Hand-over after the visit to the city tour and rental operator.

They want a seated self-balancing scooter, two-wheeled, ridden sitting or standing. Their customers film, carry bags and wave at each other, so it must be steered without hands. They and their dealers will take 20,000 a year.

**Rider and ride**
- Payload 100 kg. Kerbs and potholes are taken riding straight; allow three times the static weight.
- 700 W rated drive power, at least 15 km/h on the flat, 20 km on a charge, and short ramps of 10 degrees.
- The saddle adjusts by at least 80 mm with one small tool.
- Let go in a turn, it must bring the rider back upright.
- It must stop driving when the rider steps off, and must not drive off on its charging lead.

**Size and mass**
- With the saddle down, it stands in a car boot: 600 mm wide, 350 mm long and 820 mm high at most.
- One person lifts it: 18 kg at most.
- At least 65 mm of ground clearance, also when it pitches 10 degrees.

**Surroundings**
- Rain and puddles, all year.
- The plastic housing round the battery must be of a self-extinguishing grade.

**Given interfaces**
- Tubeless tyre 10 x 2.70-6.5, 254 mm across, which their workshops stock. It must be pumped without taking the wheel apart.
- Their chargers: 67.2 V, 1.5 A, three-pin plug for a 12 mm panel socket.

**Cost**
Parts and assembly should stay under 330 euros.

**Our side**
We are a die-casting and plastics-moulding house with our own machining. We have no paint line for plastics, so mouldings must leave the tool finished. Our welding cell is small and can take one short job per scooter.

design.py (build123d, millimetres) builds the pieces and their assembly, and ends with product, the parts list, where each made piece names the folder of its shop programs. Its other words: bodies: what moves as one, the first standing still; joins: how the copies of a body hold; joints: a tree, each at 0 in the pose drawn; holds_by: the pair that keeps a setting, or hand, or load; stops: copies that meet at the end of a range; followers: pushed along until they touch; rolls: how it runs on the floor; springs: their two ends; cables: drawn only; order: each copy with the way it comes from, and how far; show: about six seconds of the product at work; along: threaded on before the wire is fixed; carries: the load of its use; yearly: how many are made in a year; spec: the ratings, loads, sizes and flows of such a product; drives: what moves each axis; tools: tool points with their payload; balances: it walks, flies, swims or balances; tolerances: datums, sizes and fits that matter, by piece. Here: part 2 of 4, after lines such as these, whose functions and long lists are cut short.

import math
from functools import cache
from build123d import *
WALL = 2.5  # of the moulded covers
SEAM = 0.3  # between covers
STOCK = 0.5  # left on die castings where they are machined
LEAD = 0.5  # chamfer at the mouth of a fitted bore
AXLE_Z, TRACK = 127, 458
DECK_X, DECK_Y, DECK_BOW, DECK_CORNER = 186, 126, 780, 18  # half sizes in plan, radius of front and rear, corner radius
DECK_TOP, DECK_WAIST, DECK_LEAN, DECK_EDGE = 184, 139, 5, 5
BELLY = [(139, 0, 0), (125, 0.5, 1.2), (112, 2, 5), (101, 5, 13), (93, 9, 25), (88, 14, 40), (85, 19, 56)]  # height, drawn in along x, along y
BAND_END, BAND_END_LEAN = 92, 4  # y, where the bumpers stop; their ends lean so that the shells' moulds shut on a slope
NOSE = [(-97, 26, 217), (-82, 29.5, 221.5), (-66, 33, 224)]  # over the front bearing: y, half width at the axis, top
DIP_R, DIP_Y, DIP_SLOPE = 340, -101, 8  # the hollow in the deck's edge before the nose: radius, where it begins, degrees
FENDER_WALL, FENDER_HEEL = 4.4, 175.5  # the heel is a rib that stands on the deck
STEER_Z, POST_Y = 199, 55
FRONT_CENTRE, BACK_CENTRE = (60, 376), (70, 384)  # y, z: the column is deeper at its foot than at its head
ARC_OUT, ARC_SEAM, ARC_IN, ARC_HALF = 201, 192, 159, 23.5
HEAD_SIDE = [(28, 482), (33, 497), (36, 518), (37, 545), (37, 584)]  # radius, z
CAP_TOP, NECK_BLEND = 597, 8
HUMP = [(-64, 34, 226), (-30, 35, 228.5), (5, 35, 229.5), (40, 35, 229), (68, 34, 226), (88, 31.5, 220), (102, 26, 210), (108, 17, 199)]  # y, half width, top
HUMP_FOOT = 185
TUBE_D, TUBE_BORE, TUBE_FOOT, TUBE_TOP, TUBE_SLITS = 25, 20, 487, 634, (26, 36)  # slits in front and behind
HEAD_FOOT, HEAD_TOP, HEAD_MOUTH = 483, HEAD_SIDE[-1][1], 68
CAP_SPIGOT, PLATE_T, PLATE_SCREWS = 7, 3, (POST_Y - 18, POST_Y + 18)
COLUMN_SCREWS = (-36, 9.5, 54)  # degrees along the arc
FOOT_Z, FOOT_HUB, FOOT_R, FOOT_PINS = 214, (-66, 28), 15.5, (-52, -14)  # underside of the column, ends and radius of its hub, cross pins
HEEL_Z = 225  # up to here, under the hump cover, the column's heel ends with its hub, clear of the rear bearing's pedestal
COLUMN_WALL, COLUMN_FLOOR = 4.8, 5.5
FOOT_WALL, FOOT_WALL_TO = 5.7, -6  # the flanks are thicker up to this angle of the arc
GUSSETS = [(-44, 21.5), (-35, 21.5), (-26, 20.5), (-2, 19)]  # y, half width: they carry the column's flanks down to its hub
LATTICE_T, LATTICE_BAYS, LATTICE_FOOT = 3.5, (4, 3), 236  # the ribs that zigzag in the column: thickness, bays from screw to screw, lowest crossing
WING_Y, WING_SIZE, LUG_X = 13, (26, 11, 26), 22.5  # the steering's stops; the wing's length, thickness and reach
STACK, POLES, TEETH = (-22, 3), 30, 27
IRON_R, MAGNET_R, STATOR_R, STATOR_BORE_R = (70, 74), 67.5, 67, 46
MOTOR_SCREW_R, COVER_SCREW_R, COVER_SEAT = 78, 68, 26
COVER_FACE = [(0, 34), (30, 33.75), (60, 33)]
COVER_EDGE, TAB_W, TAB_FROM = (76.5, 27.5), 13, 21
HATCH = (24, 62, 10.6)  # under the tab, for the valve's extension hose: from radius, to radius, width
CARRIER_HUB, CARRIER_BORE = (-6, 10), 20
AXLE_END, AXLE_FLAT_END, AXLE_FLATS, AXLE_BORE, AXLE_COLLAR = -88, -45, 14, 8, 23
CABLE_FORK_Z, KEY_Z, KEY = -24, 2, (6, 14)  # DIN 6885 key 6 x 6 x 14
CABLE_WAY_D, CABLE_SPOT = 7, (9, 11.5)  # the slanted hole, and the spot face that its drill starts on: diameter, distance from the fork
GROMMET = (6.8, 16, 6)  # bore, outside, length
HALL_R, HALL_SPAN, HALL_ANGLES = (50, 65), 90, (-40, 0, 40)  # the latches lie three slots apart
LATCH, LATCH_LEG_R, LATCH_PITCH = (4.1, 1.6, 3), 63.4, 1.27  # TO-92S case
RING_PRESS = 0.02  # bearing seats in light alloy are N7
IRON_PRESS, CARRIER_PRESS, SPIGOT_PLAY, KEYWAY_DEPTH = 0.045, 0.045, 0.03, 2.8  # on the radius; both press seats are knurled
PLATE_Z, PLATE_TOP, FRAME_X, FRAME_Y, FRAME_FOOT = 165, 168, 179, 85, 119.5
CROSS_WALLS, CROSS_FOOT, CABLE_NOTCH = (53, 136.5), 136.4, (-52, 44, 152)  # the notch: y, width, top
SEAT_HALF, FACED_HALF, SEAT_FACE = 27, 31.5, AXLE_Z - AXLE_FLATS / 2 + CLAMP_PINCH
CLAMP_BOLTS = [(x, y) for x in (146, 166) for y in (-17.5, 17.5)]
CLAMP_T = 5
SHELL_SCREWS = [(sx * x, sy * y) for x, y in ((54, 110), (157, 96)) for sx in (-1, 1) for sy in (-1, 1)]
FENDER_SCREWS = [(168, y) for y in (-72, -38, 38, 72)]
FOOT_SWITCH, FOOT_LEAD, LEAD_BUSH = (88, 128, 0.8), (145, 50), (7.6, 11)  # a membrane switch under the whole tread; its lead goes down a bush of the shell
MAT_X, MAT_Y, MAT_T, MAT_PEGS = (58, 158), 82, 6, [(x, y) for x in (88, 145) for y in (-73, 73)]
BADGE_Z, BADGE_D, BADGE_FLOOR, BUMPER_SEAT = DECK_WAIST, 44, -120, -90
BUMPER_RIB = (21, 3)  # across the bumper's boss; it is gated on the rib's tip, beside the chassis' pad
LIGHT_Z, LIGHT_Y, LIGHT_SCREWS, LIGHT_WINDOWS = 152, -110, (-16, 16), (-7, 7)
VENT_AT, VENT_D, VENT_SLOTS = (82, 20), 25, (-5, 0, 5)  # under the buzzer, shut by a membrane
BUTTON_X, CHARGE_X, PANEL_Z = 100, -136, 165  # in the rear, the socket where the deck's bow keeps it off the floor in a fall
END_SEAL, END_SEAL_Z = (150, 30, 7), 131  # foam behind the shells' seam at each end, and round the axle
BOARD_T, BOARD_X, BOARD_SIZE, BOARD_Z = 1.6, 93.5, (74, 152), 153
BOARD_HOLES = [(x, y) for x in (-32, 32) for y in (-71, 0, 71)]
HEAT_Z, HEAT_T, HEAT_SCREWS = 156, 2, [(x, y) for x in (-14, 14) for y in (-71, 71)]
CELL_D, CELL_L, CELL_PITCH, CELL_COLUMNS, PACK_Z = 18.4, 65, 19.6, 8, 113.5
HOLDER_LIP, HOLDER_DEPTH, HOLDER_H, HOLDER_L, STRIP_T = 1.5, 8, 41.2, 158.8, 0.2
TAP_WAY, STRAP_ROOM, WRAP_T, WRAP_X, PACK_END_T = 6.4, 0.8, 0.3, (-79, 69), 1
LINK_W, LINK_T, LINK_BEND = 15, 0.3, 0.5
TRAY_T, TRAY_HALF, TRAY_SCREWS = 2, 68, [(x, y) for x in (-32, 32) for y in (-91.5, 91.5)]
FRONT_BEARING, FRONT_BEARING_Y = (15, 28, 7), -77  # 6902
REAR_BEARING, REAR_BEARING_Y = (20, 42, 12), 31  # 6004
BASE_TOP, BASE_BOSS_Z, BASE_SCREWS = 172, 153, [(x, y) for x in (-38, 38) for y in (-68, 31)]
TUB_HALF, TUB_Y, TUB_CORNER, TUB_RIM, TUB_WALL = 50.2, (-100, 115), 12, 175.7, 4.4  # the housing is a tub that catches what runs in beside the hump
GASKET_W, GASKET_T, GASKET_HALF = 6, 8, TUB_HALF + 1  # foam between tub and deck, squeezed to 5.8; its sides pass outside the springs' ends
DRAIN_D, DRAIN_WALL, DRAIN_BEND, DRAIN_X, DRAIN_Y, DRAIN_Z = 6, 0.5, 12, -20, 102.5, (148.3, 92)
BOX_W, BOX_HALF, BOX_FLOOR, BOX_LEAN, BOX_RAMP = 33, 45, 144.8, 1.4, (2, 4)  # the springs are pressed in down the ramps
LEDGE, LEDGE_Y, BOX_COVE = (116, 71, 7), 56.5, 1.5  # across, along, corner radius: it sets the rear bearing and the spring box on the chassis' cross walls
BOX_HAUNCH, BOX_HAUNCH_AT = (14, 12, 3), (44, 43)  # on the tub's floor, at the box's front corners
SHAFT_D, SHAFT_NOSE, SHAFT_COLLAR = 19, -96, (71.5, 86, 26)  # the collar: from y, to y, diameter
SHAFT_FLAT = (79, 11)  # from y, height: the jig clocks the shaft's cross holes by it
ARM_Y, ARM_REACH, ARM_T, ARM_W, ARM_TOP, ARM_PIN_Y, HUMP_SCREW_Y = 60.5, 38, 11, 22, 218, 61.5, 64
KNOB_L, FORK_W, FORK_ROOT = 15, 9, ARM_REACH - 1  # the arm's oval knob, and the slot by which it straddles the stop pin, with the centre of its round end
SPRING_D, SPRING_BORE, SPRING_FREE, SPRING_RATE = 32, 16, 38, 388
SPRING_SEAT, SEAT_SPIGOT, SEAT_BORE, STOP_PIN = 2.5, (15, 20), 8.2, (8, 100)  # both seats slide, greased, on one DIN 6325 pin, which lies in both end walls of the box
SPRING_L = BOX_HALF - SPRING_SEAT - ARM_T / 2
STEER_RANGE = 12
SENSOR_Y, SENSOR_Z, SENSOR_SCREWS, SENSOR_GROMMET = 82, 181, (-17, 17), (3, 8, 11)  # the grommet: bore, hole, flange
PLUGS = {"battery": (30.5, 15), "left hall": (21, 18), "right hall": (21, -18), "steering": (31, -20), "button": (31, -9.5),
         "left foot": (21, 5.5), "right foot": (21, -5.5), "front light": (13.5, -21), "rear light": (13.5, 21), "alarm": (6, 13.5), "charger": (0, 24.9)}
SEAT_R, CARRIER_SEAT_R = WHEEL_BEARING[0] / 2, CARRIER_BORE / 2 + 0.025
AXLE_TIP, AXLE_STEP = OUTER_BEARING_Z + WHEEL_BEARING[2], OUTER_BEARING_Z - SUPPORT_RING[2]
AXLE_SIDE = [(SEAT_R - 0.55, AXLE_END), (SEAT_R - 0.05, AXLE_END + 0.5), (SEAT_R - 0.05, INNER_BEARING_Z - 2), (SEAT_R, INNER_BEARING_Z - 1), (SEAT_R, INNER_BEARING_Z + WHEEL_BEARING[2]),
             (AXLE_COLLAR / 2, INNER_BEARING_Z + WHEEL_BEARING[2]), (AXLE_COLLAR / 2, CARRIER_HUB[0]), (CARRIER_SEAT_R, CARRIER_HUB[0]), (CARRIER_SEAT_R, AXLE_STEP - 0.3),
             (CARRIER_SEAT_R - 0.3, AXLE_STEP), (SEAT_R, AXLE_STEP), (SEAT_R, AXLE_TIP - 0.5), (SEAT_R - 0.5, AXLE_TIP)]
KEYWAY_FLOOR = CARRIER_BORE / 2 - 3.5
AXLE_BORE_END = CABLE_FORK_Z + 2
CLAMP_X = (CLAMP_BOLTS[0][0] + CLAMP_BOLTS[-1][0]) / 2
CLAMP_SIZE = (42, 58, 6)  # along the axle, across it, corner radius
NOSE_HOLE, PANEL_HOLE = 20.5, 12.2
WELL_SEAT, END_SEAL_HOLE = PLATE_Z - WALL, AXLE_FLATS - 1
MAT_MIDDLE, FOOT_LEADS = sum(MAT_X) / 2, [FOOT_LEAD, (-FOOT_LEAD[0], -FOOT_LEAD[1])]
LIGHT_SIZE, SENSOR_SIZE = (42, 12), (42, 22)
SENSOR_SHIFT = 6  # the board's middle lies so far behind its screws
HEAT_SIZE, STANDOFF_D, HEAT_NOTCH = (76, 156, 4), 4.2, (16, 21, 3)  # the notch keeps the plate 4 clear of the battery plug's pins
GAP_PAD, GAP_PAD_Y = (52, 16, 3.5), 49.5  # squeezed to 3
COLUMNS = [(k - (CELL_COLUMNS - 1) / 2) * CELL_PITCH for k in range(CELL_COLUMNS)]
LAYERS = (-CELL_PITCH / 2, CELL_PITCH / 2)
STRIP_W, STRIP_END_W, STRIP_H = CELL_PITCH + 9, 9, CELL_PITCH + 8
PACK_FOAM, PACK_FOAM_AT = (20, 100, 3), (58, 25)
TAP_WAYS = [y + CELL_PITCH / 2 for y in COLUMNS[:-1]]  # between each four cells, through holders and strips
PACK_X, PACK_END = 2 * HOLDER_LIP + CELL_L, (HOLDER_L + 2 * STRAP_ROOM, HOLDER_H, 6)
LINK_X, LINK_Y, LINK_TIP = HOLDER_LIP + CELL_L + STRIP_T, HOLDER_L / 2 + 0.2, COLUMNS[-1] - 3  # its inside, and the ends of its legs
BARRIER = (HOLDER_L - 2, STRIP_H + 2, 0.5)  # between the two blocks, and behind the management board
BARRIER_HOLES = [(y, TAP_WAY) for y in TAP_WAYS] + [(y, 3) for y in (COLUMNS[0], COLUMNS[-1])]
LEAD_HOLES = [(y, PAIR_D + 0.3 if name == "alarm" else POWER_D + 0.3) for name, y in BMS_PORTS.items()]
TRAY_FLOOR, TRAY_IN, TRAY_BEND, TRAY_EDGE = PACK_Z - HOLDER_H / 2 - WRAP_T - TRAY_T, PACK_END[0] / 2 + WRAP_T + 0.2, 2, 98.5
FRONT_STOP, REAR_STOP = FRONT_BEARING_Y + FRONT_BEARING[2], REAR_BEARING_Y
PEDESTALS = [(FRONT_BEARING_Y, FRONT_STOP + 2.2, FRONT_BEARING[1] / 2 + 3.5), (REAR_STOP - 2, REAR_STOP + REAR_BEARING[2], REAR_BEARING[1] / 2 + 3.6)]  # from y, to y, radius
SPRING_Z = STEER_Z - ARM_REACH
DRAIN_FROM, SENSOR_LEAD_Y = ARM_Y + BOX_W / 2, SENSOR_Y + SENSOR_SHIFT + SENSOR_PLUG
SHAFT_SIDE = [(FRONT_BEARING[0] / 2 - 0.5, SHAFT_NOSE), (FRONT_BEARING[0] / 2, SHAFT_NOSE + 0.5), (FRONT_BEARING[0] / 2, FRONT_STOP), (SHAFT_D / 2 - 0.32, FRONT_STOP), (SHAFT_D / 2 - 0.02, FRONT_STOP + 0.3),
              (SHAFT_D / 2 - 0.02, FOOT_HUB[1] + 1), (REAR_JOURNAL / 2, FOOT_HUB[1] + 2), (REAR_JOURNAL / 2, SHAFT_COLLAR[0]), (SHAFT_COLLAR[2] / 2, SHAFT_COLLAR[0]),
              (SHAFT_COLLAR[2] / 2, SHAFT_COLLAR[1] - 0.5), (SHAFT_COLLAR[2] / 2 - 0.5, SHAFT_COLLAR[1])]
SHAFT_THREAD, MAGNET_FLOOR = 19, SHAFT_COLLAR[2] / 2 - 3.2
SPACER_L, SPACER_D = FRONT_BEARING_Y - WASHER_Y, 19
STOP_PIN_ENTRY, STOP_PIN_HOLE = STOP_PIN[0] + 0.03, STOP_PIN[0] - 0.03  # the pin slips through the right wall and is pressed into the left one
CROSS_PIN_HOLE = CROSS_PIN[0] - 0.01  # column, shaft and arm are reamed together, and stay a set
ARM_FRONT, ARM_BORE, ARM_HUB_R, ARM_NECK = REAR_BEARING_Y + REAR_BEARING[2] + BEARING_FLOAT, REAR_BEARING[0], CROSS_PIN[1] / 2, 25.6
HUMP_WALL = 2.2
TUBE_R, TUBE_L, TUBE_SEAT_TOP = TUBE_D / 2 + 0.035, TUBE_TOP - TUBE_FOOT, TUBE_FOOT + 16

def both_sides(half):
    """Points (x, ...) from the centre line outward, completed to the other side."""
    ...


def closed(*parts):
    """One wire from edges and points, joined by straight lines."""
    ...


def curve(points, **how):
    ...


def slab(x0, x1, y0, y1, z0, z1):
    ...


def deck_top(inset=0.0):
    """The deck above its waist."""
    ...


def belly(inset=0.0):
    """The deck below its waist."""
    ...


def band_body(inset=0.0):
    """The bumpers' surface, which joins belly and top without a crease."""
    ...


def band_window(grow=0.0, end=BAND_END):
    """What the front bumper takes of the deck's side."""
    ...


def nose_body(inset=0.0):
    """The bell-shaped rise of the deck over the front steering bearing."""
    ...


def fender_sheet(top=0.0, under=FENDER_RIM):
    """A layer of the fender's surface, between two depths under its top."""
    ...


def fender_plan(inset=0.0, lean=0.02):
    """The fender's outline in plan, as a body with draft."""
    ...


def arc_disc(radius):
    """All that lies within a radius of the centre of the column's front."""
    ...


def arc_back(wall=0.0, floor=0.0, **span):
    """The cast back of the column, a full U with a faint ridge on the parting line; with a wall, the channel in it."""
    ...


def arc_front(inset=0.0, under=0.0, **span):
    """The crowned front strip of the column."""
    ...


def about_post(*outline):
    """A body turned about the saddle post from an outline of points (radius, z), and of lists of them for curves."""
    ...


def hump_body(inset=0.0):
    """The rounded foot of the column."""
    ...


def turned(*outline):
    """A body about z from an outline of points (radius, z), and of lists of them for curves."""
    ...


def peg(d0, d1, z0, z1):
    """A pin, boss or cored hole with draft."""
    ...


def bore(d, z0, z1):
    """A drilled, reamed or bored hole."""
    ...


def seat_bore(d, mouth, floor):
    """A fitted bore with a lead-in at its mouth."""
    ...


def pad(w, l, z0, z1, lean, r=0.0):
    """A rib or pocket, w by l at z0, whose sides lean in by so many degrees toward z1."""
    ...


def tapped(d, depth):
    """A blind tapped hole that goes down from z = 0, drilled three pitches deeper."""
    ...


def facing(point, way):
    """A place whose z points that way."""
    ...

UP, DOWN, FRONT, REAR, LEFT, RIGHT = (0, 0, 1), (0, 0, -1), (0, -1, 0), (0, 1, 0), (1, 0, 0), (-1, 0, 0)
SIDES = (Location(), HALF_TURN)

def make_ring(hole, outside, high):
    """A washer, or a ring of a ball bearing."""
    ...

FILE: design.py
def carrier_casting():
    r, (z0, z1), hole = STATOR_BORE_R, CARRIER_HUB, CARRIER_BORE / 2
    with BuildPart() as carrier:
        add(turned((hole - 0.4, z0 - STOCK), (15.7, z0 - STOCK), (16, -1), (17, 0), (r - 4.7, 0), (r - 3.7, -1), (r - 2.8, STACK[0]), (r + 0.4, STACK[0]), (r + 0.9, STACK[1] - STOCK),
                   (r + 2.2, STACK[1] - STOCK), (r + 2, 5.5), (r - 2.5, 5.5), (r - 4, 3), (17, 3), (16, 4), (15.7, z1), (hole - 1, z1)))
        with PolarLocations(29, 6, start_angle=90):
            add(peg(18.4, 18, -0.5, 3.5), mode=Mode.SUBTRACT)
    return carrier.part


def make_carrier():
    r, (z0, z1), hole = STATOR_BORE_R + CARRIER_PRESS, CARRIER_HUB, CARRIER_BORE / 2
    with BuildPart() as carrier:
        add(carrier_casting())
        add(turned((r - 0.5, STACK[0]), (r, STACK[0] + 0.5), (r, STACK[1]), (52, STACK[1]), (52, STACK[0])), mode=Mode.SUBTRACT)
        add(turned((0, z0 - 1), (18, z0 - 1), (18, z0), (hole + 0.5, z0), (hole, z0 + 0.5), (hole, z1 + 1), (0, z1 + 1)), mode=Mode.SUBTRACT)
        add(slab(-KEY[0] / 2, KEY[0] / 2, -hole - KEYWAY_DEPTH, 0, z0 - 1, z1 + 1), mode=Mode.SUBTRACT)
    return carrier.part


def make_axle():
    r = AXLE_BORE / 2
    with BuildPart() as axle:
        with BuildSketch(Plane.XZ):
            Polygon((r, AXLE_END), *AXLE_SIDE, (0, AXLE_TIP), (0, AXLE_BORE_END + 0.36 * r), (r, AXLE_BORE_END), align=None)
        revolve(axis=Axis.Z)
        with BuildSketch(Plane.XZ):
            with Locations(*[(s * (AXLE_FLATS / 2 + 10), AXLE_FLAT_END) for s in (-1, 1)]):
                RectangleRounded(20, AXLE_FLAT_END - AXLE_END + 10, 5, align=(Align.CENTER, Align.MAX))
        extrude(amount=AXLE_COLLAR, both=True, mode=Mode.SUBTRACT)
        with BuildSketch(Plane.XZ.offset(KEYWAY_FLOOR)):
            with Locations((0, KEY_Z)):
                SlotOverall(KEY[1], KEY[0], rotation=90)
        extrude(amount=6, mode=Mode.SUBTRACT)
        with Locations(facing((0, 0, CABLE_FORK_Z), (0, 1, 1))):  # the wires' way out to the stator
            add(turned((0, -0.3 * CABLE_WAY_D), (CABLE_WAY_D / 2, 0), (CABLE_WAY_D / 2, 25), (0, 25)), mode=Mode.SUBTRACT)
            add(bore(*CABLE_SPOT, 25), mode=Mode.SUBTRACT)
    return axle.part


def make_grommet():
    """Lies against the axle's end; the axle's clamp squeezes it on to the motor's leads."""
    return make_ring(*GROMMET)


def hall_outline():
    """The corners of the curved Hall board, which lies about +y."""
    half = HALL_SPAN / 2
    return [[(r * math.sin(math.radians(a)), r * math.cos(math.radians(a))) for a in way] for r, way in zip(HALL_R, ((-half, 0, half), (half, 0, -half)))]


def make_hall_board():
    with BuildPart() as board:
        extrude(Face(closed(*[Edge.make_three_point_arc(*arc) for arc in hall_outline()])), BOARD_T, dir=UP)
        with Locations(*[Rot(0, 0, angle) * Pos(k * LATCH_PITCH, LATCH_LEG_R, BOARD_T) for angle in HALL_ANGLES for k in (-1, 0, 1)]):
            Hole(0.75 / 2)
    return board.part


def cover_face(depth=0.0):
    """All that lies more than depth under the face of the wheel cover."""
    (r0, z0), (r1, z1) = COVER_FACE[-1], COVER_EDGE
    return turned([(r, z - depth) for r, z in COVER_FACE], (r1 + 3, z1 - 3 * (z0 - z1) / (r1 - r0) - depth), (r1 + 3, 15), (0, 15)).rotate(Axis.Z, 180)


def tab_outline(gap=0.0):
    return Pos(TAB_FROM + 40 - gap) * pad(80, TAB_W + 2 * gap, 20, 40, 0, TAB_W / 2 + gap - 0.01)


def hatch(gap=0.0, z0=20, z1=40, lean=0):
    r0, r1, w = HATCH
    return Pos((r0 + r1) / 2) * pad(r1 - r0 + 2 * gap, w + 2 * gap, z0, z1, lean, w / 2 + gap - 0.4)


def screw_notch(grow=0.0):
    """Round a screw of the wheel cover, and open to its rim."""
    return Pos(12 - 4.4) * pad(24 + 2 * grow, 9 + 2 * grow, 40, COVER_SEAT - 4 * grow / 3, 1.5, 4.4 + grow)


def make_wheel_cover():
    r, foot = COVER_EDGE[0], COVER_SEAT - 2.5
    screws = PolarLocations(COVER_SCREW_R, 6, start_angle=30).locations
    room = (cover_face(WALL) & peg(2 * r - 4, 2 * r - 5, foot - 1, 40)) - [place * screw_notch(1.5) for place in screws]
    with BuildPart() as cover:
        add(cover_face() & peg(2 * r + 0.4, 2 * r - 0.4, foot, 40))
        add(room, mode=Mode.SUBTRACT)
        add([tab_outline(0.15) - cover_face(0.8), hatch()], mode=Mode.SUBTRACT)
        with Locations(*screws):
            add([screw_notch(), peg(4.5, 4.6, foot - 1, COVER_SEAT)], mode=Mode.SUBTRACT)
    return cover.part


def make_wheel_tab():
    """A soft lid over the valve, whose skirt is pressed into the hatch."""
    with BuildPart() as tab:
        add(cover_face(-0.6) & tab_outline() & bore(2 * COVER_EDGE[0], 20, 40))
        add(cover_face(0.8), mode=Mode.SUBTRACT)
        add((hatch(0.15) - hatch(-1.2) - cover_face(WALL + 1)) & cover_face(0.2))
    return tab.part


# ---------------------------------------------------------------- deck

def below(z):
    return slab(-400, 400, -400, 400, -100, z)


def above(z):
    return slab(-400, 400, -400, 400, z, 900)


def mirrored(places):
    return places + [(-x, y) for x, y in places]


def box_window(grow=0.0):
    """The spring box hangs through it; its mouth is bevelled for the box's cove."""
    w, l, flare = 2 * (TUB_HALF + 0.7 + grow), BOX_W + 7 + 2 * grow, BOX_COVE + 0.7
    return Pos(0, ARM_Y) * (pad(w, l, PLATE_TOP + 1, PLATE_Z - 0.5 + grow, 3, 3) + pad(w + 2 * flare, l + 2 * flare, PLATE_TOP + 1, PLATE_TOP - BOX_COVE, 45, 3 + flare))


def chassis_casting():
    wall, face, floor = 2.8, SEAT_FACE - STOCK, AXLE_Z + AXLE_FLATS / 2 - STOCK
    seat_x, seat_l = (CROSS_WALLS[1] + FRAME_X - 3.5) / 2, FRAME_X - CROSS_WALLS[1] + 0.5
    with BuildPart() as frame:
        add(pad(2 * FRAME_X, 2 * FRAME_Y, PLATE_TOP, FRAME_FOOT, 0.8, 8))
        add(pad(2 * (FRAME_X - wall - 0.6), 2 * (FRAME_Y - wall - 0.6), FRAME_FOOT - 1, PLATE_Z, 1.3, 5), mode=Mode.SUBTRACT)
        with Locations(*[(s * x, 0) for x in CROSS_WALLS for s in (-1, 1)]):
            add(pad(4.2, 2 * FRAME_Y - 3, PLATE_Z + 1, CROSS_FOOT, 1.3))
        with Locations(*[(s * CROSS_WALLS[0], CABLE_NOTCH[0]) for s in (-1, 1)]):
            add(pad(12, CABLE_NOTCH[1], CROSS_FOOT - 1, CABLE_NOTCH[2], 8), mode=Mode.SUBTRACT)
        with Locations(*SIDES):  # the axles' seats
            add(Pos(seat_x) * pad(seat_l, 2 * SEAT_HALF, PLATE_Z + 1, floor, 1, 3))
            add([Pos(seat_x + 1.5, y) * pad(seat_l - 4, 5, floor + 1, face, 1.5) for y in (-10.2, 10.2)])
            add(Pos(seat_x, 0) * pad(seat_l - 7, 2 * SEAT_HALF - 7, PLATE_TOP + 1, floor + 5.5, 1.6, 3), mode=Mode.SUBTRACT)
            add([Pos(x, y) * turned((0, face), (6.8, face), (7.3, floor + 1), (0, floor + 1)) for x, y in CLAMP_BOLTS])
            add(Pos(FRAME_X, 0) * pad(12, 16.2, FRAME_FOOT - 1, floor, 1.5), mode=Mode.SUBTRACT)
            add([Pos(x, y) * peg(5.9, 5, face - 1, floor + 6) for x, y in CLAMP_BOLTS], mode=Mode.SUBTRACT)
            add(Pos(0, BUMPER_SEAT + 3.6) * pad(9.6, 8, PLATE_TOP, BADGE_Z - 7, 0.8))
        for x, y in SHELL_SCREWS:  # ears between the two shells
            root, tip = FRAME_Y - 8, abs(y) + 5.5
            with Locations((x, math.copysign(root + tip, y) / 2)):
                add(pad(13, tip - root, PLATE_TOP, PLATE_Z, 3, 6))
        for places, z, d in ((TRAY_SCREWS, FRAME_FOOT, 11), (BASE_SCREWS, BASE_BOSS_Z, 11.5), ([(BOARD_X + x, y) for x, y in HEAT_SCREWS], HEAT_Z + HEAT_T, 8.5)):
            with Locations(*places):
                add(peg(d, d + 0.04 * (PLATE_TOP - z), z, PLATE_TOP))
        with Locations(*[(x, math.copysign(FRAME_Y + 0.6, y)) for x, y in TRAY_SCREWS]):
            add(pad(12, 6, PLATE_TOP, FRAME_FOOT, 1.2))
        add(box_window(), mode=Mode.SUBTRACT)
        with Locations(*TRAY_SCREWS):
            add([peg(2.9, 2.5, FRAME_FOOT, 134), peg(4.6, 6.2, 134, PLATE_TOP)], mode=Mode.SUBTRACT)
        with Locations(*BASE_SCREWS):
            add(peg(4.4, 3.8, BASE_BOSS_Z, PLATE_TOP), mode=Mode.SUBTRACT)
        with Locations(*[(BOARD_X + x, y) for x, y in HEAT_SCREWS]):
            add(peg(2.9, 2.55, HEAT_Z + HEAT_T, PLATE_TOP), mode=Mode.SUBTRACT)
        for places, d in ((SHELL_SCREWS, 4), (mirrored(FENDER_SCREWS), 4), (FOOT_LEADS, LEAD_BUSH[1] + 0.5)):
            with Locations(*places):
                add(peg(d, d + 0.3, PLATE_Z, PLATE_TOP), mode=Mode.SUBTRACT)
    return frame.part


def make_chassis():
    floor = AXLE_Z + AXLE_FLATS / 2
    with BuildPart() as chassis:
        add(chassis_casting())
        with Locations(*SIDES):
            add(slab(CROSS_WALLS[1] - 6, FRAME_X + 1, -FACED_HALF, FACED_HALF, 100, SEAT_FACE), mode=Mode.SUBTRACT)
            add(slab(CROSS_WALLS[1] - 6, FRAME_X + 1, -SEAT_R, SEAT_R, 100, floor), mode=Mode.SUBTRACT)
            add([Pos(x, y) * bore(8, 100, floor + 8) for x, y in CLAMP_BOLTS], mode=Mode.SUBTRACT)
            add(facing((0, BUMPER_SEAT, BADGE_Z), FRONT) * bore(4, -12, 2), mode=Mode.SUBTRACT)
        with Locations(*BASE_SCREWS):
            add(bore(6, 150, PLATE_TOP), mode=Mode.SUBTRACT)
        add([Pos(x, y) * bore(4, FRAME_FOOT, 135) for x, y in TRAY_SCREWS] + [Pos(BOARD_X + x, y) * bore(4, HEAT_Z, PLATE_TOP) for x, y in HEAT_SCREWS], mode=Mode.SUBTRACT)
        add(facing((DRAIN_X, FRAME_Y, DRAIN_Z[0]), REAR) * bore(DRAIN_D + 0.5, -6, 1), mode=Mode.SUBTRACT)
    return chassis.part


def make_axle_clamp():
    with BuildPart() as clamp:
        with BuildSketch():
            RectangleRounded(*CLAMP_SIZE)
            with Locations(*[(x - CLAMP_X, y) for x, y in CLAMP_BOLTS]):
                Circle(4.5, mode=Mode.SUBTRACT)
        extrude(amount=CLAMP_T)
    return clamp.part


def panel_place(x, depth=0.0):
    """On the rear wall of the upper shell, pointing outward."""
    lean, turn = math.radians(DECK_LEAN), math.asin(x / DECK_BOW)
    radius = DECK_BOW - (PANEL_Z - DECK_WAIST) * math.tan(lean)
    way = Vector(math.sin(turn) * math.cos(lean), math.cos(turn) * math.cos(lean), math.sin(lean))
    return facing(Vector(radius * math.sin(turn), DECK_Y - DECK_BOW + radius * math.cos(turn), PANEL_Z) - way * depth, tuple(way))


def hump_opening(z0, z1, lean):
    front, rear = NOSE[-1][0], HUMP[-1][0] + 2.5
    return (Pos(0, rear - 120) * pad(77, 240, z0, z1, lean, 27)) & slab(-50, 50, front, 200, 0, 300)


def dip(depth=0.0):
    """The hollow before the nose, or a layer so deep under it."""
    return Pos(0, DIP_Y, DECK_TOP) * Rot(DIP_SLOPE, 0, 0) * facing((0, 0, DIP_R), FRONT) * bore(2 * (DIP_R + depth), -6, 40)


def upper_shell_moulding():
    under = DECK_TOP - WALL
    nose_room = nose_body(WALL) - [slab(s * 34 - 40 * (s < 0), s * 34 + 40 * (s > 0), NOSE[-1][0] - WALL, 0, 100, 300) for s in (-1, 1)]
    with BuildPart() as shell:
        add([deck_top() - dip(), nose_body()])
        add([deck_top(WALL) - dip(WALL), nose_room, below(DECK_WAIST + SEAM / 2)], mode=Mode.SUBTRACT)
        with Locations(*SIDES):
            add(band_window(SEAM, BAND_END - SEAM), mode=Mode.SUBTRACT)
        add(hump_opening(DECK_TOP + 0.01, under - 1, 2), mode=Mode.SUBTRACT)
        with Locations(*SIDES):  # ribs that stand on the chassis
            add([Pos(x) * pad(1.7, 2 * MAT_Y + 1, under + 0.5, PLATE_TOP, 0.6) for x in (62, 76, 100, 130, 160, FENDER_HEEL)])
            add([Pos(111, y) * pad(102, 1.7, under + 0.5, PLATE_TOP, 0.6) for y in (-80, -66, -42, -20, 0, 20, 42, 66, 80)])
        with Locations(*SHELL_SCREWS):
            add(peg(7, 7.4, PLATE_TOP, under + 0.5))
            add(peg(2.85, 2.6, PLATE_TOP, under), mode=Mode.SUBTRACT)
        with Locations(*FOOT_LEADS):
            add(peg(LEAD_BUSH[1] - 0.4, LEAD_BUSH[1], PLATE_Z - 2, under + 0.5))
            add(peg(LEAD_BUSH[0] + 0.4, LEAD_BUSH[0], PLATE_Z - 2, under), mode=Mode.SUBTRACT)
        for places, d in ((mirrored(FENDER_SCREWS), 8.2), (FOOT_LEADS, LEAD_BUSH[0]), (mirrored(MAT_PEGS), 6)):
            with Locations(*places):
                add(peg(d, d + 0.1, under, DECK_TOP), mode=Mode.SUBTRACT)
    return shell.part


def make_upper_shell():
    with BuildPart() as shell:
        add(upper_shell_moulding())
        add(facing((0, NOSE[0][0], STEER_Z), FRONT) * bore(NOSE_HOLE, -5, 2), mode=Mode.SUBTRACT)
        add([panel_place(x) * bore(PANEL_HOLE, -4, 2) for x in (CHARGE_X, BUTTON_X)], mode=Mode.SUBTRACT)
    return shell.part


def shell_well(grow=0.0):
    """The bore in which a shell screw sits, or with grow the tube round it."""
    return peg(9 + 2 * grow, 7.3 + 2 * grow, 80, WELL_SEAT + grow * WALL / 1.8)


def axle_notch(r=9.0, length=12):
    notch = closed((0, -r - 0.6, DECK_WAIST), Edge.make_three_point_arc((0, -r, AXLE_Z), (0, 0, AXLE_Z - r), (0, r, AXLE_Z)), (0, r + 0.6, DECK_WAIST))
    return Pos(DECK_X - 8) * Solid.extrude(Face(notch), (length, 0, 0))


def make_lower_shell():
    with BuildPart() as shell:
        add(belly())
        add([belly(WALL), above(DECK_WAIST - SEAM / 2)], mode=Mode.SUBTRACT)
        with Locations(*SIDES):
            add([band_window(SEAM, BAND_END - SEAM), axle_notch()], mode=Mode.SUBTRACT)
        outside = slab(-200, 200, -140, 140, 70, 125) - belly(WALL / 2)
        add([Pos(x, y) * shell_well(1.8) - outside for x, y in SHELL_SCREWS])
        with Locations(*SHELL_SCREWS):
            add([shell_well(), peg(3.9, 4, WELL_SEAT, PLATE_Z)], mode=Mode.SUBTRACT)
        with Locations(*[(VENT_AT[0] + x, VENT_AT[1]) for x in VENT_SLOTS]):
            add(pad(2.4, 12, BELLY[-1][0] - 1, BELLY[-1][0] + WALL + 1, 3, 1.1), mode=Mode.SUBTRACT)
        add(Pos(DRAIN_X, DRAIN_Y) * peg(DRAIN_D + 1.2, DRAIN_D + 0.4, 85, 102), mode=Mode.SUBTRACT)
    return shell.part


def on_badge(shape, x=0.0, z=BADGE_Z):
    """A feature whose z is the distance forward from the axle."""
    return facing((x, 0, z), FRONT) * shape


def make_bumper():
    lip, floor = 3, -BADGE_FLOOR
    with BuildPart() as bumper:
        add([band_body() & band_window(), band_body(lip) & band_window(2.5, BAND_END + 2)])
        add(band_body(lip + 1.3) - on_badge(peg(BADGE_D + 3, BADGE_D + 4, floor - WALL, 130)), mode=Mode.SUBTRACT)
        add([on_badge(peg(11, 12.4, -BUMPER_SEAT, floor - 1)), on_badge(pad(*BUMPER_RIB, floor - 1, -BUMPER_SEAT, 0.6))])
        add([on_badge(peg(5.8, 6.2, -LIGHT_Y, floor - 1), x, LIGHT_Z) for x in LIGHT_SCREWS])
        add([on_badge(peg(BADGE_D - 1, BADGE_D + 1.5, floor, 130)), on_badge(peg(7.9, 8.8, WALL - BUMPER_SEAT, floor)), on_badge(peg(4.5, 4.6, 80, 100))], mode=Mode.SUBTRACT)
        add([on_badge(peg(2.35, 2.2, -LIGHT_Y, floor - 1.2), x, LIGHT_Z) for x in LIGHT_SCREWS], mode=Mode.SUBTRACT)
        add([on_badge(peg(6, 6.2, floor - WALL - 0.5, floor), x, LIGHT_Z) for x in LIGHT_WINDOWS], mode=Mode.SUBTRACT)
    return bumper.part


def make_badge():
    r = BADGE_D / 2 - 1
    with BuildPart() as badge:
        add(turned((0, 0), (r, 0), (r - 0.1, 2.4), (r - 0.8, 3), (r - 3, 3), (r - 3.6, 2.3), [(r - 4.2, 2.3), (r / 2, 2.9), (0, 3.15)]))
    return badge.part


def make_fender():
    with BuildPart() as fender:
        add(fender_sheet() & fender_plan())
        add([fender_sheet(FENDER_WALL, None) & fender_plan(WALL), below(DECK_TOP)], mode=Mode.SUBTRACT)
        add(Pos(FENDER_HEEL) * pad(3.2, 2 * MAT_Y, DECK_TOP + 20, DECK_TOP, 1) & fender_sheet(FENDER_WALL / 2, None))
        with Locations(*FENDER_SCREWS):
            add(peg(7.2, 7.7, PLATE_TOP, DECK_TOP + 2.9))
            add(peg(2.85, 2.6, PLATE_TOP, DECK_TOP + 1), mode=Mode.SUBTRACT)
    return fender.part


def make_mat():
    (x0, x1), top = MAT_X, DECK_TOP + MAT_T
    with BuildPart() as mat:
        with BuildSketch(Plane.XY.offset(DECK_TOP)) as outline:
            Polygon((x0 + 20, -MAT_Y), (x1, -MAT_Y), (x1, MAT_Y), (x0 + 20, MAT_Y), (x0, MAT_Y - 24), (x0, 24 - MAT_Y), align=None)
            fillet(outline.vertices(), 8)
        extrude(amount=MAT_T, taper=6)
        with Locations((MAT_MIDDLE, 0)):
            with GridLocations(0, 12, 1, 12):
                add(pad(x1 - x0 - 36, 4.5, top, top - 2, 15, 2), mode=Mode.SUBTRACT)
        with Locations(*MAT_PEGS):
            add(peg(5.4, 6, DECK_TOP - 6, DECK_TOP))
        with Locations((MAT_MIDDLE, 0)):
            add(pad(FOOT_SWITCH[0] + 1, FOOT_SWITCH[1] + 1, DECK_TOP, DECK_TOP + FOOT_SWITCH[2], 5, 10.5), mode=Mode.SUBTRACT)
    return mat.part


def make_end_seal():
    with BuildPart() as seal:
        with BuildSketch():
            RectangleRounded(*END_SEAL[:2], 3)
            with Locations((0, AXLE_Z - END_SEAL_Z)):
                Circle(END_SEAL_HOLE / 2, mode=Mode.SUBTRACT)
        extrude(amount=END_SEAL[2])
    return seal.part

def make_board(size, holes, hole_d=3.2):
    with BuildPart() as board:
        with BuildSketch():
            RectangleRounded(*size, 2)
            with Locations(*holes):
                Circle(hole_d / 2, mode=Mode.SUBTRACT)
        extrude(amount=BOARD_T)
    return board.part


def make_main_board():
    return make_board(BOARD_SIZE, BOARD_HOLES)


def make_light_board():
    return make_board(LIGHT_SIZE, [(x, 0) for x in LIGHT_SCREWS])


def make_steering_board():
    return make_board(SENSOR_SIZE, [(x, -SENSOR_SHIFT) for x in SENSOR_SCREWS])


def make_heat_plate():
    with BuildPart() as plate:
        with BuildSketch():
            RectangleRounded(*HEAT_SIZE)
            for places, d in ((BOARD_HOLES, STANDOFF_D), (HEAT_SCREWS, 4.5)):
                with Locations(*places):
                    Circle(d / 2, mode=Mode.SUBTRACT)
            with Locations((PLUGS["battery"][0] + 5, PLUGS["battery"][1])):
                RectangleRounded(HEAT_NOTCH[0] + 10, *HEAT_NOTCH[1:], mode=Mode.SUBTRACT)
        extrude(amount=HEAT_T)
    return plate.part


def make_sheet(w, l, t, r=3, holes=()):
    """holes are x and diameter."""
    with BuildPart() as sheet:
        with BuildSketch():
            RectangleRounded(w, l, r)
            for x, d in holes:
                with Locations((x, 0)):
                    Circle(d / 2, mode=Mode.SUBTRACT)
        extrude(amount=t)
    return sheet.part


def make_gap_pad():
    return make_sheet(*GAP_PAD)


# ---------------------------------------------------------------- battery: two blocks of eight pairs of cells, all in series


def make_cell_holder():
    """Lies on z = 0 with its two rails, which keep the cells in and leave the middle free for the strips."""
    with BuildPart() as holder:
        add(pad(HOLDER_L, HOLDER_H, 0, HOLDER_LIP + HOLDER_DEPTH, 0.5, 6))
        add(pad(HOLDER_L + 4, STRIP_H + 3, -1, HOLDER_LIP, 2), mode=Mode.SUBTRACT)
        with Locations(*[(x, y) for x in COLUMNS for y in LAYERS]):
            add(peg(CELL_D + 0.1, CELL_D + 0.25, HOLDER_LIP, HOLDER_LIP + HOLDER_DEPTH), mode=Mode.SUBTRACT)
        with Locations(*[(x, 0) for x in TAP_WAYS]):
            add(peg(TAP_WAY, TAP_WAY + 0.3, HOLDER_LIP, HOLDER_LIP + HOLDER_DEPTH), mode=Mode.SUBTRACT)
        with Locations(*[(x, s * 17.6) for x in TAP_WAYS for s in (-1, 1)]):
            add(peg(3.6, 3.8, HOLDER_LIP, HOLDER_LIP + HOLDER_DEPTH), mode=Mode.SUBTRACT)
    return holder.part


def make_strip(w=STRIP_W, window=TAP_WAY):
    with BuildPart() as strip:
        with BuildSketch():
            RectangleRounded(w, STRIP_H, 2)
            Circle(window / 2, mode=Mode.SUBTRACT)
        extrude(amount=STRIP_T)
    return strip.part


def make_end_strip():
    return make_strip(STRIP_END_W, 3)


def make_block_link():
    """Joins the two blocks in series, round their rear end."""
    with BuildPart() as link:
        with BuildSketch() as section:
            half = [(LINK_X + LINK_T, LINK_Y + LINK_T), (LINK_X + LINK_T, LINK_TIP), (LINK_X, LINK_TIP), (LINK_X, LINK_Y)]
            Polygon(*half[::-1], *[(-x, y) for x, y in half], align=None)
            fillet(section.vertices().group_by(Axis.Y)[1], LINK_BEND)
            fillet(section.vertices().group_by(Axis.Y)[-1], LINK_BEND + LINK_T)
        extrude(amount=LINK_W / 2, both=True)
    return link.part


def make_battery_tray():
    """A closed skid under the pack, which bears on the holders and stands off the cells."""
    t, top = TRAY_T, FRAME_FOOT
    with BuildPart() as tray:
        with BuildSketch(Plane.YZ) as section:
            half = [(TRAY_IN + t, TRAY_FLOOR), (TRAY_IN + t, top - t), (TRAY_EDGE, top - t), (TRAY_EDGE, top), (TRAY_IN, top), (TRAY_IN, TRAY_FLOOR + t)]
            Polygon(*half, *[(-y, z) for y, z in half[::-1]], align=None)
            for corners, r in (((half[0], half[4]), TRAY_BEND + t), ((half[1], half[5]), TRAY_BEND)):
                fillet([v for v in section.vertices() if any(math.dist((abs(v.X), v.Y), c) < 0.01 for c in corners)], r)
        extrude(amount=TRAY_HALF, both=True)
        with Locations(*TRAY_SCREWS):
            add(bore(4.5, top - t, top), mode=Mode.SUBTRACT)
    return tray.part


def make_pack_foam():
    return make_sheet(*PACK_FOAM)


def make_barrier():
    return make_sheet(*BARRIER, holes=BARRIER_HOLES)


def make_pack_end(holes=()):
    return make_sheet(*PACK_END[:2], PACK_END_T, PACK_END[2], holes)


def make_lead_end():
    return make_pack_end(LEAD_HOLES)


def make_pack_wrap():
    w, h, r = PACK_END
    with BuildPart() as wrap:
        with BuildSketch():
            RectangleRounded(w + 2 * WRAP_T, h + 2 * WRAP_T, r + WRAP_T)
            RectangleRounded(w, h, r, mode=Mode.SUBTRACT)
        extrude(amount=WRAP_X[1] - WRAP_X[0])
    return wrap.part


# ---------------------------------------------------------------- steering unit

ON_SHAFT = facing((0, 0, STEER_Z), REAR)  # a shape's z becomes y; its y points down


def pedestal_pockets(grow=0.0):
    """Cored from below."""
    front, rear = (sum(row[:2]) / 2 for row in PEDESTALS)
    pockets = [(0, front, 30, 4, 179.5), (0, rear, 46, 8, 173.5), (-18.5, rear, 10.5, 7.6, 180), (18.5, rear, 10.5, 7.6, 180)]
    return [Pos(x, y) * pad(w + 2 * grow, l + 2 * grow, PLATE_TOP - 1, top + grow, 2.5, 1.2) for x, y, w, l, top in pockets]


def bearing_cores(play=0.0):
    """What the two slides leave free in the pedestals."""
    r0, r1 = FRONT_BEARING[1] / 2 + play, REAR_BEARING[1] / 2 + play
    front = turned((0, -140), (r0 + 1.6, -140), (r0 - 0.8, FRONT_STOP - STOCK), (r0 - 2.2, FRONT_STOP - STOCK), (r0 - 2.4, FRONT_STOP + 4), (0, FRONT_STOP + 4))
    rear = turned((0, 140), (r1 + 2.8, 140), (r1 - 0.9, REAR_STOP + STOCK), (r1 - 2.8, REAR_STOP + STOCK), (r1 - 3, REAR_STOP - 4), (0, REAR_STOP - 4))
    return ON_SHAFT * front, ON_SHAFT * rear


def stop_wing(way, more=0.0):
    """It stands out from the column's hub, and lands on a lug of the housing."""
    return facing((0, WING_Y, STEER_Z), way) * pad(WING_SIZE[0] + 2 * more, WING_SIZE[1], 0, WING_SIZE[2] + more, 2)


def stop_lug(s):
    y0, y1 = WING_Y - WING_SIZE[0] / 2 - 2, PEDESTALS[1][0] + 1.5
    landed = stop_wing((s, 0, 0), 15).rotate(Axis((0, 0, STEER_Z), REAR), s * STEER_RANGE)
    return Pos(s * LUG_X, (y0 + y1) / 2) * pad(6.4, y1 - y0, BASE_TOP - 1, STEER_Z - 7, 1.5) - landed


def spring_box(grow=0.0):
    """The room for the springs, or with grow a layer of its walls."""
    more = grow + (TUB_RIM - SPRING_Z) * math.tan(math.radians(BOX_LEAN))
    return Pos(0, ARM_Y) * pad(2 * (BOX_HALF + more), BOX_W + 2 * more, TUB_RIM, BOX_FLOOR - grow, BOX_LEAN, 1 + grow)


def housing_casting():
    middle, length, (ramp_x, ramp_z) = sum(TUB_Y) / 2, TUB_Y[1] - TUB_Y[0], BOX_RAMP
    ribs = [Pos(0, ARM_Y + s * (ARM_W / 2 + 5.5)) * pad(ARM_T + 0.28, 10, BOX_FLOOR - 0.5, TUB_RIM + 1, BOX_LEAN) for s in (-1, 1)]
    ramp = Solid.extrude(Face(closed(*[(x, ARM_Y - BOX_W / 2 + 1, z) for x, z in ((BOX_HALF, TUB_RIM - ramp_z), (BOX_HALF + ramp_x, TUB_RIM), (BOX_HALF, TUB_RIM))])), (0, BOX_W - 2, 0))
    with BuildPart() as housing:
        with Locations((0, LEDGE_Y)):
            add(pad(*LEDGE[:2], PLATE_TOP, TUB_RIM, 2, LEDGE[2]))
        with Locations((0, ARM_Y)):
            add(pad(2 * TUB_HALF, BOX_W + 5.8, PLATE_TOP, BOX_FLOOR - 3, 1.2, 4))
        fillet(housing.faces().filter_by(Plane.XY).sort_by(Axis.Z)[1].inner_wires()[0].edges(), BOX_COVE)
        with Locations((0, middle)):
            add(pad(2 * TUB_HALF, length, PLATE_TOP, TUB_RIM, 2, TUB_CORNER))
            add(pad(2 * (TUB_HALF - TUB_WALL), length - 2 * TUB_WALL, TUB_RIM, BASE_TOP, 4, TUB_CORNER - TUB_WALL), mode=Mode.SUBTRACT)
        with Locations(*mirrored([BOX_HAUNCH_AT])):
            add(pad(*BOX_HAUNCH[:2], BASE_TOP, TUB_RIM, 4, BOX_HAUNCH[2]))
        for y0, y1, r in PEDESTALS:
            lean = math.radians(4)
            edge = (r * math.cos(lean), STEER_Z + r * math.sin(lean))
            foot = edge[0] + (edge[1] - BASE_TOP + 1) * math.tan(lean)
            def outline(y, way):
                at = lambda x, z: (x, y + way * 0.02 * (z - STEER_Z), z)
                return closed(at(-foot, BASE_TOP - 1), Edge.make_three_point_arc(at(-edge[0], edge[1]), at(0, STEER_Z + r), at(*edge)), at(foot, BASE_TOP - 1))
            add(Solid.make_loft([outline(y0, 1), outline(y1, -1)], ruled=True))
        add([stop_lug(s) for s in (-1, 1)])
        add([spring_box() - ribs, ramp, ramp.mirror(Plane.YZ)], mode=Mode.SUBTRACT)
        with Locations(*[(x, SENSOR_Y) for x in SENSOR_SCREWS]):
            add(peg(8.2, 7.4, PLATE_TOP + 1, SENSOR_Z))
        with Locations(*BASE_SCREWS):
            add(peg(6.6, 7, PLATE_TOP, BASE_TOP), mode=Mode.SUBTRACT)
        add(Pos(0, SENSOR_LEAD_Y) * peg(SENSOR_GROMMET[1] - 0.3, SENSOR_GROMMET[1], PLATE_TOP, BASE_TOP), mode=Mode.SUBTRACT)
        add([*bearing_cores(), *pedestal_pockets()], mode=Mode.SUBTRACT)
    return housing.part


def make_steering_housing():
    with BuildPart() as housing:
        add(housing_casting())
        with Locations(ON_SHAFT):
            add([seat_bore(FRONT_BEARING[1] - RING_PRESS, FRONT_BEARING_Y, FRONT_STOP), seat_bore(REAR_BEARING[1] - RING_PRESS, REAR_STOP + REAR_BEARING[2], REAR_STOP)], mode=Mode.SUBTRACT)
        with Locations(facing((0, ARM_Y, SPRING_Z), RIGHT)):
            add([seat_bore(STOP_PIN_ENTRY, TUB_HALF - 0.1, 0), bore(STOP_PIN_HOLE, -TUB_HALF - 1, 0)], mode=Mode.SUBTRACT)
        add(facing((DRAIN_X, DRAIN_FROM, DRAIN_Z[0]), REAR) * bore(DRAIN_D + 0.1, -1, 5), mode=Mode.SUBTRACT)
        add([Pos(x, SENSOR_Y, SENSOR_Z) * tapped(3, 7) for x in SENSOR_SCREWS], mode=Mode.SUBTRACT)
    return housing.part


def make_tub_gasket():
    w, l = 2 * GASKET_HALF, TUB_Y[1] - TUB_Y[0]
    with BuildPart() as gasket:
        with BuildSketch():
            RectangleRounded(w, l, TUB_CORNER)
            RectangleRounded(w - 2 * GASKET_W, l - 2 * GASKET_W, TUB_CORNER - GASKET_W, mode=Mode.SUBTRACT)
        extrude(amount=GASKET_T)
    return gasket.part


def make_drain_pipe():
    """From the floor of the spring box, out through the belly."""
    with BuildPart() as pipe:
        with BuildLine() as path:
            FilletPolyline((DRAIN_X, DRAIN_FROM, DRAIN_Z[0]), *[(DRAIN_X, DRAIN_Y, z) for z in DRAIN_Z], radius=DRAIN_BEND)
        with BuildSketch(Plane((DRAIN_X, DRAIN_FROM, DRAIN_Z[0]), z_dir=REAR)):
            Circle(DRAIN_D / 2)
            Circle(DRAIN_D / 2 - DRAIN_WALL, mode=Mode.SUBTRACT)
        sweep(path=path.line)
    return pipe.part


def make_steering_shaft():
    with BuildPart() as shaft:
        with BuildSketch(Plane.XZ):
            Polygon((0, SHAFT_NOSE), *SHAFT_SIDE, (0, SHAFT_COLLAR[1]), align=None)
        revolve(axis=Axis.Z)
        add(facing((0, 0, SHAFT_NOSE), DOWN) * tapped(10, SHAFT_THREAD), mode=Mode.SUBTRACT)
        add([facing((0, 0, y), LEFT) * bore(CROSS_PIN_HOLE, -15, 15) for y in (*FOOT_PINS, ARM_PIN_Y)], mode=Mode.SUBTRACT)
        add(slab(-15, 15, -15, -SHAFT_FLAT[1], SHAFT_FLAT[0], SHAFT_COLLAR[1]), mode=Mode.SUBTRACT)
        add(facing((0, MAGNET_FLOOR, SENSOR_Y - 1), REAR) * turned((0, -1.8), (3.05, 0), (3.05, 6), (0, 6)), mode=Mode.SUBTRACT)
    return shaft.part


def make_spacer():
    with BuildPart() as spacer:
        add(make_ring(FRONT_BEARING[0] + 0.1, SPACER_D, SPACER_L))
        chamfer(spacer.edges().filter_by(GeomType.CIRCLE).sort_by(SortBy.RADIUS)[2:], 0.3)
    return spacer.part


def arm_outline():
    """An oval knob at its tip pushes the springs' seats."""
    half = ARM_T / 2
    with BuildSketch() as outline:
        Circle(ARM_HUB_R)
        Polygon(*both_sides([(0, ARM_REACH), (half - 0.6, ARM_REACH), (half - 0.2, ARM_REACH - SPRING_D / 2 - 0.5), (half + 4.5, 9)]), align=None)
        with Locations((0, ARM_REACH)):
            Ellipse(half, KNOB_L / 2)
        Rectangle(9, ARM_TOP - STEER_Z, align=(Align.CENTER, Align.MAX))
        fillet([v for v in outline.vertices() if v.Y < -5 and abs(v.X) < 5 or 5 < v.Y < ARM_HUB_R], 1.5)
    return outline.sketch


def arm_blank():
    with BuildPart() as arm:
        extrude(Pos(0, 0, ARM_Y - ARM_W / 2) * arm_outline(), ARM_W, dir=UP)
        add(bore(ARM_NECK, ARM_FRONT, ARM_Y - ARM_W / 2))
        add(bore(ARM_BORE - 0.3, 40, 80), mode=Mode.SUBTRACT)
    return arm.part


def make_centring_arm():
    with BuildPart() as arm:
        add(arm_blank())
        add([seat_bore(ARM_BORE, SHAFT_COLLAR[0], 40), facing((0, 0, ARM_PIN_Y), LEFT) * bore(CROSS_PIN_HOLE, -18, 18), facing((0, 0, HUMP_SCREW_Y), FRONT) * bore(4, 0, 25)], mode=Mode.SUBTRACT)
        with BuildSketch(Plane.YZ):
            SlotCenterPoint((ARM_REACH + KNOB_L / 2, ARM_Y), (FORK_ROOT, ARM_Y), FORK_W)
        extrude(amount=ARM_T, both=True, mode=Mode.SUBTRACT)
    return arm.part


def make_spring():
    return make_ring(SPRING_BORE, SPRING_D, SPRING_L)


def seat_side():
    r, d, hole, end = SPRING_D / 2, SEAT_SPIGOT[0], SEAT_BORE / 2, SPRING_SEAT + SEAT_SPIGOT[1]
    return [(hole, 0), (r - 0.5, 0), (r, 0.5), (r, SPRING_SEAT), (d / 2, SPRING_SEAT), (d / 2, end - 0.8), (d / 2 - 0.8, end), (hole + LEAD, end), (hole, end - LEAD)]


def make_spring_seat():
    """Its spring holds it on the housing's centre ribs until the arm lifts it off."""
    with BuildPart() as seat:
        with BuildSketch(Plane.XZ):
            Polygon(*seat_side(), align=None)
        revolve(axis=Axis.Z)
    return seat.part


# ---------------------------------------------------------------- column

def head_body(grow=0.0):
    side = [(r + grow, z) for r, z in HEAD_SIDE]
    return about_post((0, side[0][1]), side, (0, HEAD_TOP))


def head_room():
    r, floor = HEAD_MOUTH / 2 - 0.4, HEAD_FOOT + 4.5
    side = [(26.3, floor + 1), (29.2, 497), (31.8, 518), (32.7, 545), (r, HEAD_TOP + 1)]
    room = about_post((0, HEAD_FOOT - 5), (10.2, HEAD_FOOT - 5), (10.6, TUBE_FOOT + STOCK), (11.5, TUBE_FOOT + STOCK), (12.1, TUBE_SEAT_TOP), (16, TUBE_SEAT_TOP), (16.6, floor), (25.3, floor), *side, (0, HEAD_TOP + 1))
    return room - [Pos(0, y + (y - POST_Y) / 3) * pad(8.4, 20, floor - 1, 496, 3) for y in PLATE_SCREWS]


def foot_plan(grow, z0, z1):
    """The column's outline where it enters the hump."""
    half = ARC_HALF + 0.5 + grow
    tip = [(half, -12), (half - 2, 4), (half - 8, 20 + grow / 2), (0, 30 + grow)]
    side = curve([(x, y, z0) for x, y in tip + [(-x, y) for x, y in tip[-2::-1]]])
    return Solid.extrude(Face(closed((half, -120, z0), side, (-half, -120, z0))), (0, 0, z1 - z0))


def beside_foot(grow):
    return slab(-40, 40, -11, 120, 150, 280) - foot_plan(grow, 140, 290)


def along_arc(radius, angle):
    """A place on the column's front, pointing outward."""
    way = Vector(0, -math.cos(math.radians(angle)), math.sin(math.radians(angle)))
    return facing(Vector(0, *FRONT_CENTRE) + way * radius, tuple(way))


def forward(w, high, y0, y1, z, lean):
    """A rib that stands forward from y0 to y1, for the front slide."""
    return facing((0, 0, z), FRONT) * pad(w, high, -y0, -y1, lean)


def ridge(z, lean=0.02):
    """All that lies below z, rising a little to both sides for draft."""
    return Solid.extrude(Face(closed((-60, -150, z + 60 * lean), (0, -150, z), (60, -150, z + 60 * lean), (60, -150, z - 60), (-60, -150, z - 60))), (0, 300, 0))


def arc_y(centre, radius, z):
    return centre[0] - math.sqrt(max(radius ** 2 - (z - centre[1]) ** 2, 0))


def boss_heights():
    return [along_arc(ARC_OUT - WALL - 5, angle).position.Z for angle in COLUMN_SCREWS]


def screw_bosses():
    seat, out = ARC_OUT - WALL - 0.1, []
    for angle, z in zip(COLUMN_SCREWS, boss_heights()):
        high = 9 + 15 * abs(math.sin(math.radians(angle)))
        root, tip = arc_y(BACK_CENTRE, ARC_IN + 3, z + math.copysign(high / 2, angle)), arc_y(FRONT_CENTRE, seat + 2, z - math.copysign(high / 2, angle))
        more = 0.024 * (root - tip)
        out.append(forward(7 + more, high + more, root, tip, z, 0.7) & arc_disc(seat))
    return out


def lattice():
    """Ribs that zigzag from flank to flank and through the screws' bosses: without them the open channel twists."""
    zs = boss_heights()
    middles = [LATTICE_FOOT] + [a + (b - a) * k / count for a, b, count in zip(zs, zs[1:], LATTICE_BAYS) for k in range(count)] + zs[-1:]
    corners = [2 * middles[0] - (middles[0] + middles[1]) / 2] + [(a + b) / 2 for a, b in zip(middles, middles[1:])] + [2 * middles[-1] - (middles[-2] + middles[-1]) / 2]
    ribs = []
    for k, (z0, z1) in enumerate(zip(corners, corners[1:])):
        span, root = 2 * ARC_HALF - COLUMN_WALL, max(arc_y(BACK_CENTRE, ARC_IN, z) for z in (z0, z1))
        tip = min(arc_y(FRONT_CENTRE, ARC_SEAM + 1, z) for z in (z0, (z0 + z1) / 2, z1))
        rib = pad(math.hypot(span, z1 - z0) + 4, LATTICE_T + 0.01 * (root - tip), -root, -tip, 0.6)
        ribs.append(facing((0, 0, (z0 + z1) / 2), FRONT) * Rot(0, 0, (-1) ** k * math.degrees(math.atan2(z1 - z0, span))) * rib & arc_disc(ARC_SEAM - 1.5))
    return ribs


def column_channel():
    ribs = lattice()
    channel = arc_back(FOOT_WALL, COLUMN_FLOOR - 0.3, first=-84, last=FOOT_WALL_TO + 2) + arc_back(COLUMN_WALL, COLUMN_FLOOR, first=FOOT_WALL_TO, last=84)
    return channel - [head_body(0.5), facing((0, 0, FOOT_Z - 24.5), FRONT) * pad(90, 61, -35, 100, 0.7), beside_foot(-FOOT_WALL), *ribs]


def foot_groove(grow=0.0):
    """Cores out the neck between the column and its hub."""
    return forward(17.5 + 2 * grow, 13 + 2 * grow, -165, 22 + grow, FOOT_Z + 3.6, 0.6)


def heel_relief():
    """Room for the rear bearing's pedestal, with draft to both sides."""
    deep = 6
    return [facing((0, FOOT_HUB[1] + deep / 2, FOOT_Z), way) * pad(deep, 2 * (HEEL_Z - FOOT_Z), 0, FOOT_R, -1.5, 1) for way in (LEFT, RIGHT)]


def hub_core():
    return ON_SHAFT * peg(SHAFT_D + 0.6, SHAFT_D - 2.6, -150, FOOT_HUB[1] + 3)


def neck_blend(back, head):
    """The round between the column's back and its head, which runs out toward the cover."""
    flank, drum = (max(body.faces(), key=lambda f: f.area * (f.center().X >= -1) * (f.geom_type != GeomType.CYLINDER)) for body in (back, head))
    seam = max((e for e in (back - head).edges() if e.center().Z > HEAD_FOOT and e.center().X > 5 and e.center().Y > POST_Y - 40), key=lambda e: e.length)
    def section(point, size):
        n, m = flank.normal_at(point), drum.normal_at(point)
        a, b = (m - n * m.dot(n)).normalized(), (n - m * m.dot(n)).normalized()
        plane = n.cross(m).normalized()
        ends = [face.closest_points(point + way * size)[0] - normal * 0.25 for face, way, normal in ((flank, a, n), (drum, b, m))]
        ends = [p - plane * (p - point).dot(plane) for p in ends]
        return [ends[0], point + (a + b) * (0.22 * size), ends[1], point - (n + m) * 1.2]
    foot = 0 if (seam @ 0).X < (seam @ 1).X else 1
    half = [section(seam @ abs(foot - t), NECK_BLEND * (1 - 0.7 * t ** 3)) for t in (0.06, 0.18, 0.3, 0.42, 0.54, 0.66, 0.78, 0.9, 0.99)]
    rows = [[Vector(-p.X, p.Y, p.Z) for p in row] for row in half[::-1]] + half
    return Solid.make_loft([closed(Edge.make_three_point_arc(*row[:3]), row[3]) for row in rows])


@cache
def column_casting():
    y0, y1 = FOOT_HUB
    back = (arc_back() & arc_disc(ARC_SEAM)) - [ridge(FOOT_Z), beside_foot(0), *heel_relief()]
    def gusset(y, half):
        ends = [closed(*[(x, y + s * t, z) for s, z in ((-1, low), (1, low), (1, FOOT_Z + 2), (-1, FOOT_Z + 2))]) for x, t, low in ((0, 2.5, STEER_Z - 9), (half, 2, FOOT_Z - 5))]
        rib = Solid.make_loft(ends, ruled=True)
        return [rib, rib.mirror(Plane.YZ)]
    with BuildPart() as column:
        add([back, head_body() - ridge(HEAD_FOOT)])
        add(neck_blend(back, head_body()))
        add(column_channel(), mode=Mode.SUBTRACT)
        add([boss - arc_core() for boss in screw_bosses()])
        add(ON_SHAFT * turned((0, y0), (FOOT_R - 1, y0 + 0.4), (FOOT_R, y0 + 1.4), (FOOT_R, y1 - 1.4), (FOOT_R - 1, y1 - 0.4), (0, y1)))
        for way in (LEFT, RIGHT):
            add([facing((0, -10, FOOT_Z - 3), way) * pad(72, 10, 0, 12.5, 3), stop_wing(way)])
        add([g for y, half in GUSSETS for g in gusset(y, half)])
        add([head_room(), hub_core(), foot_groove()], mode=Mode.SUBTRACT)
    return column.part


def arc_core():
    """All that lies behind the middle of the channel's floor."""
    return Solid.make_cylinder(ARC_IN + COLUMN_FLOOR / 2, 120, Plane((-60, *BACK_CENTRE), z_dir=LEFT))


def make_column():
    with BuildPart() as column:
        add(column_casting())
        add([ON_SHAFT * seat_bore(SHAFT_D, FOOT_HUB[1] - 0.3, -80), *[facing((0, y, STEER_Z), LEFT) * bore(CROSS_PIN_HOLE, -18, 18) for y in FOOT_PINS]], mode=Mode.SUBTRACT)
        with Locations((0, POST_Y)):
            add([seat_bore(TUBE_D, TUBE_SEAT_TOP, TUBE_FOOT), seat_bore(HEAD_MOUTH, HEAD_TOP, HEAD_TOP - CAP_SPIGOT - 1)], mode=Mode.SUBTRACT)
        add([along_arc(ARC_OUT - WALL - 0.1, angle) * tapped(4, 9) for angle in COLUMN_SCREWS], mode=Mode.SUBTRACT)
        add([facing((0, y, HEAD_FOOT), DOWN) * tapped(3, 8) for y in PLATE_SCREWS], mode=Mode.SUBTRACT)
    return column.part


def column_cover_moulding():
    with BuildPart() as cover:
        add(arc_front(first=-56, last=84))
        add([arc_front(WALL, 1, first=-58, last=86), head_body(SEAM), Pos(0, -70, 226) * Rot(-3, 0, 0) * slab(-40, 40, -60, 90, -40, 0)], mode=Mode.SUBTRACT)
    return cover.part


def make_column_cover():
    with BuildPart() as cover:
        add(column_cover_moulding())
        add([along_arc(ARC_OUT, angle) * bore(4.5, -5, 1) for angle in COLUMN_SCREWS], mode=Mode.SUBTRACT)
    return cover.part


def make_hump_cover():
    seat = ARM_TOP + 2
    with BuildPart() as cover:
        add(hump_body())
        add([hump_body(HUMP_WALL) - Pos(0, HUMP_SCREW_Y) * peg(11.6, 12.4, ARM_TOP, 235), below(HUMP_FOOT), foot_plan(0.4, 170, 240)], mode=Mode.SUBTRACT)
        with Locations((0, HUMP_SCREW_Y)):
            add([peg(8, 8.6, seat, 235), peg(4.5, 4.6, ARM_TOP - 1, seat)], mode=Mode.SUBTRACT)
    return cover.part
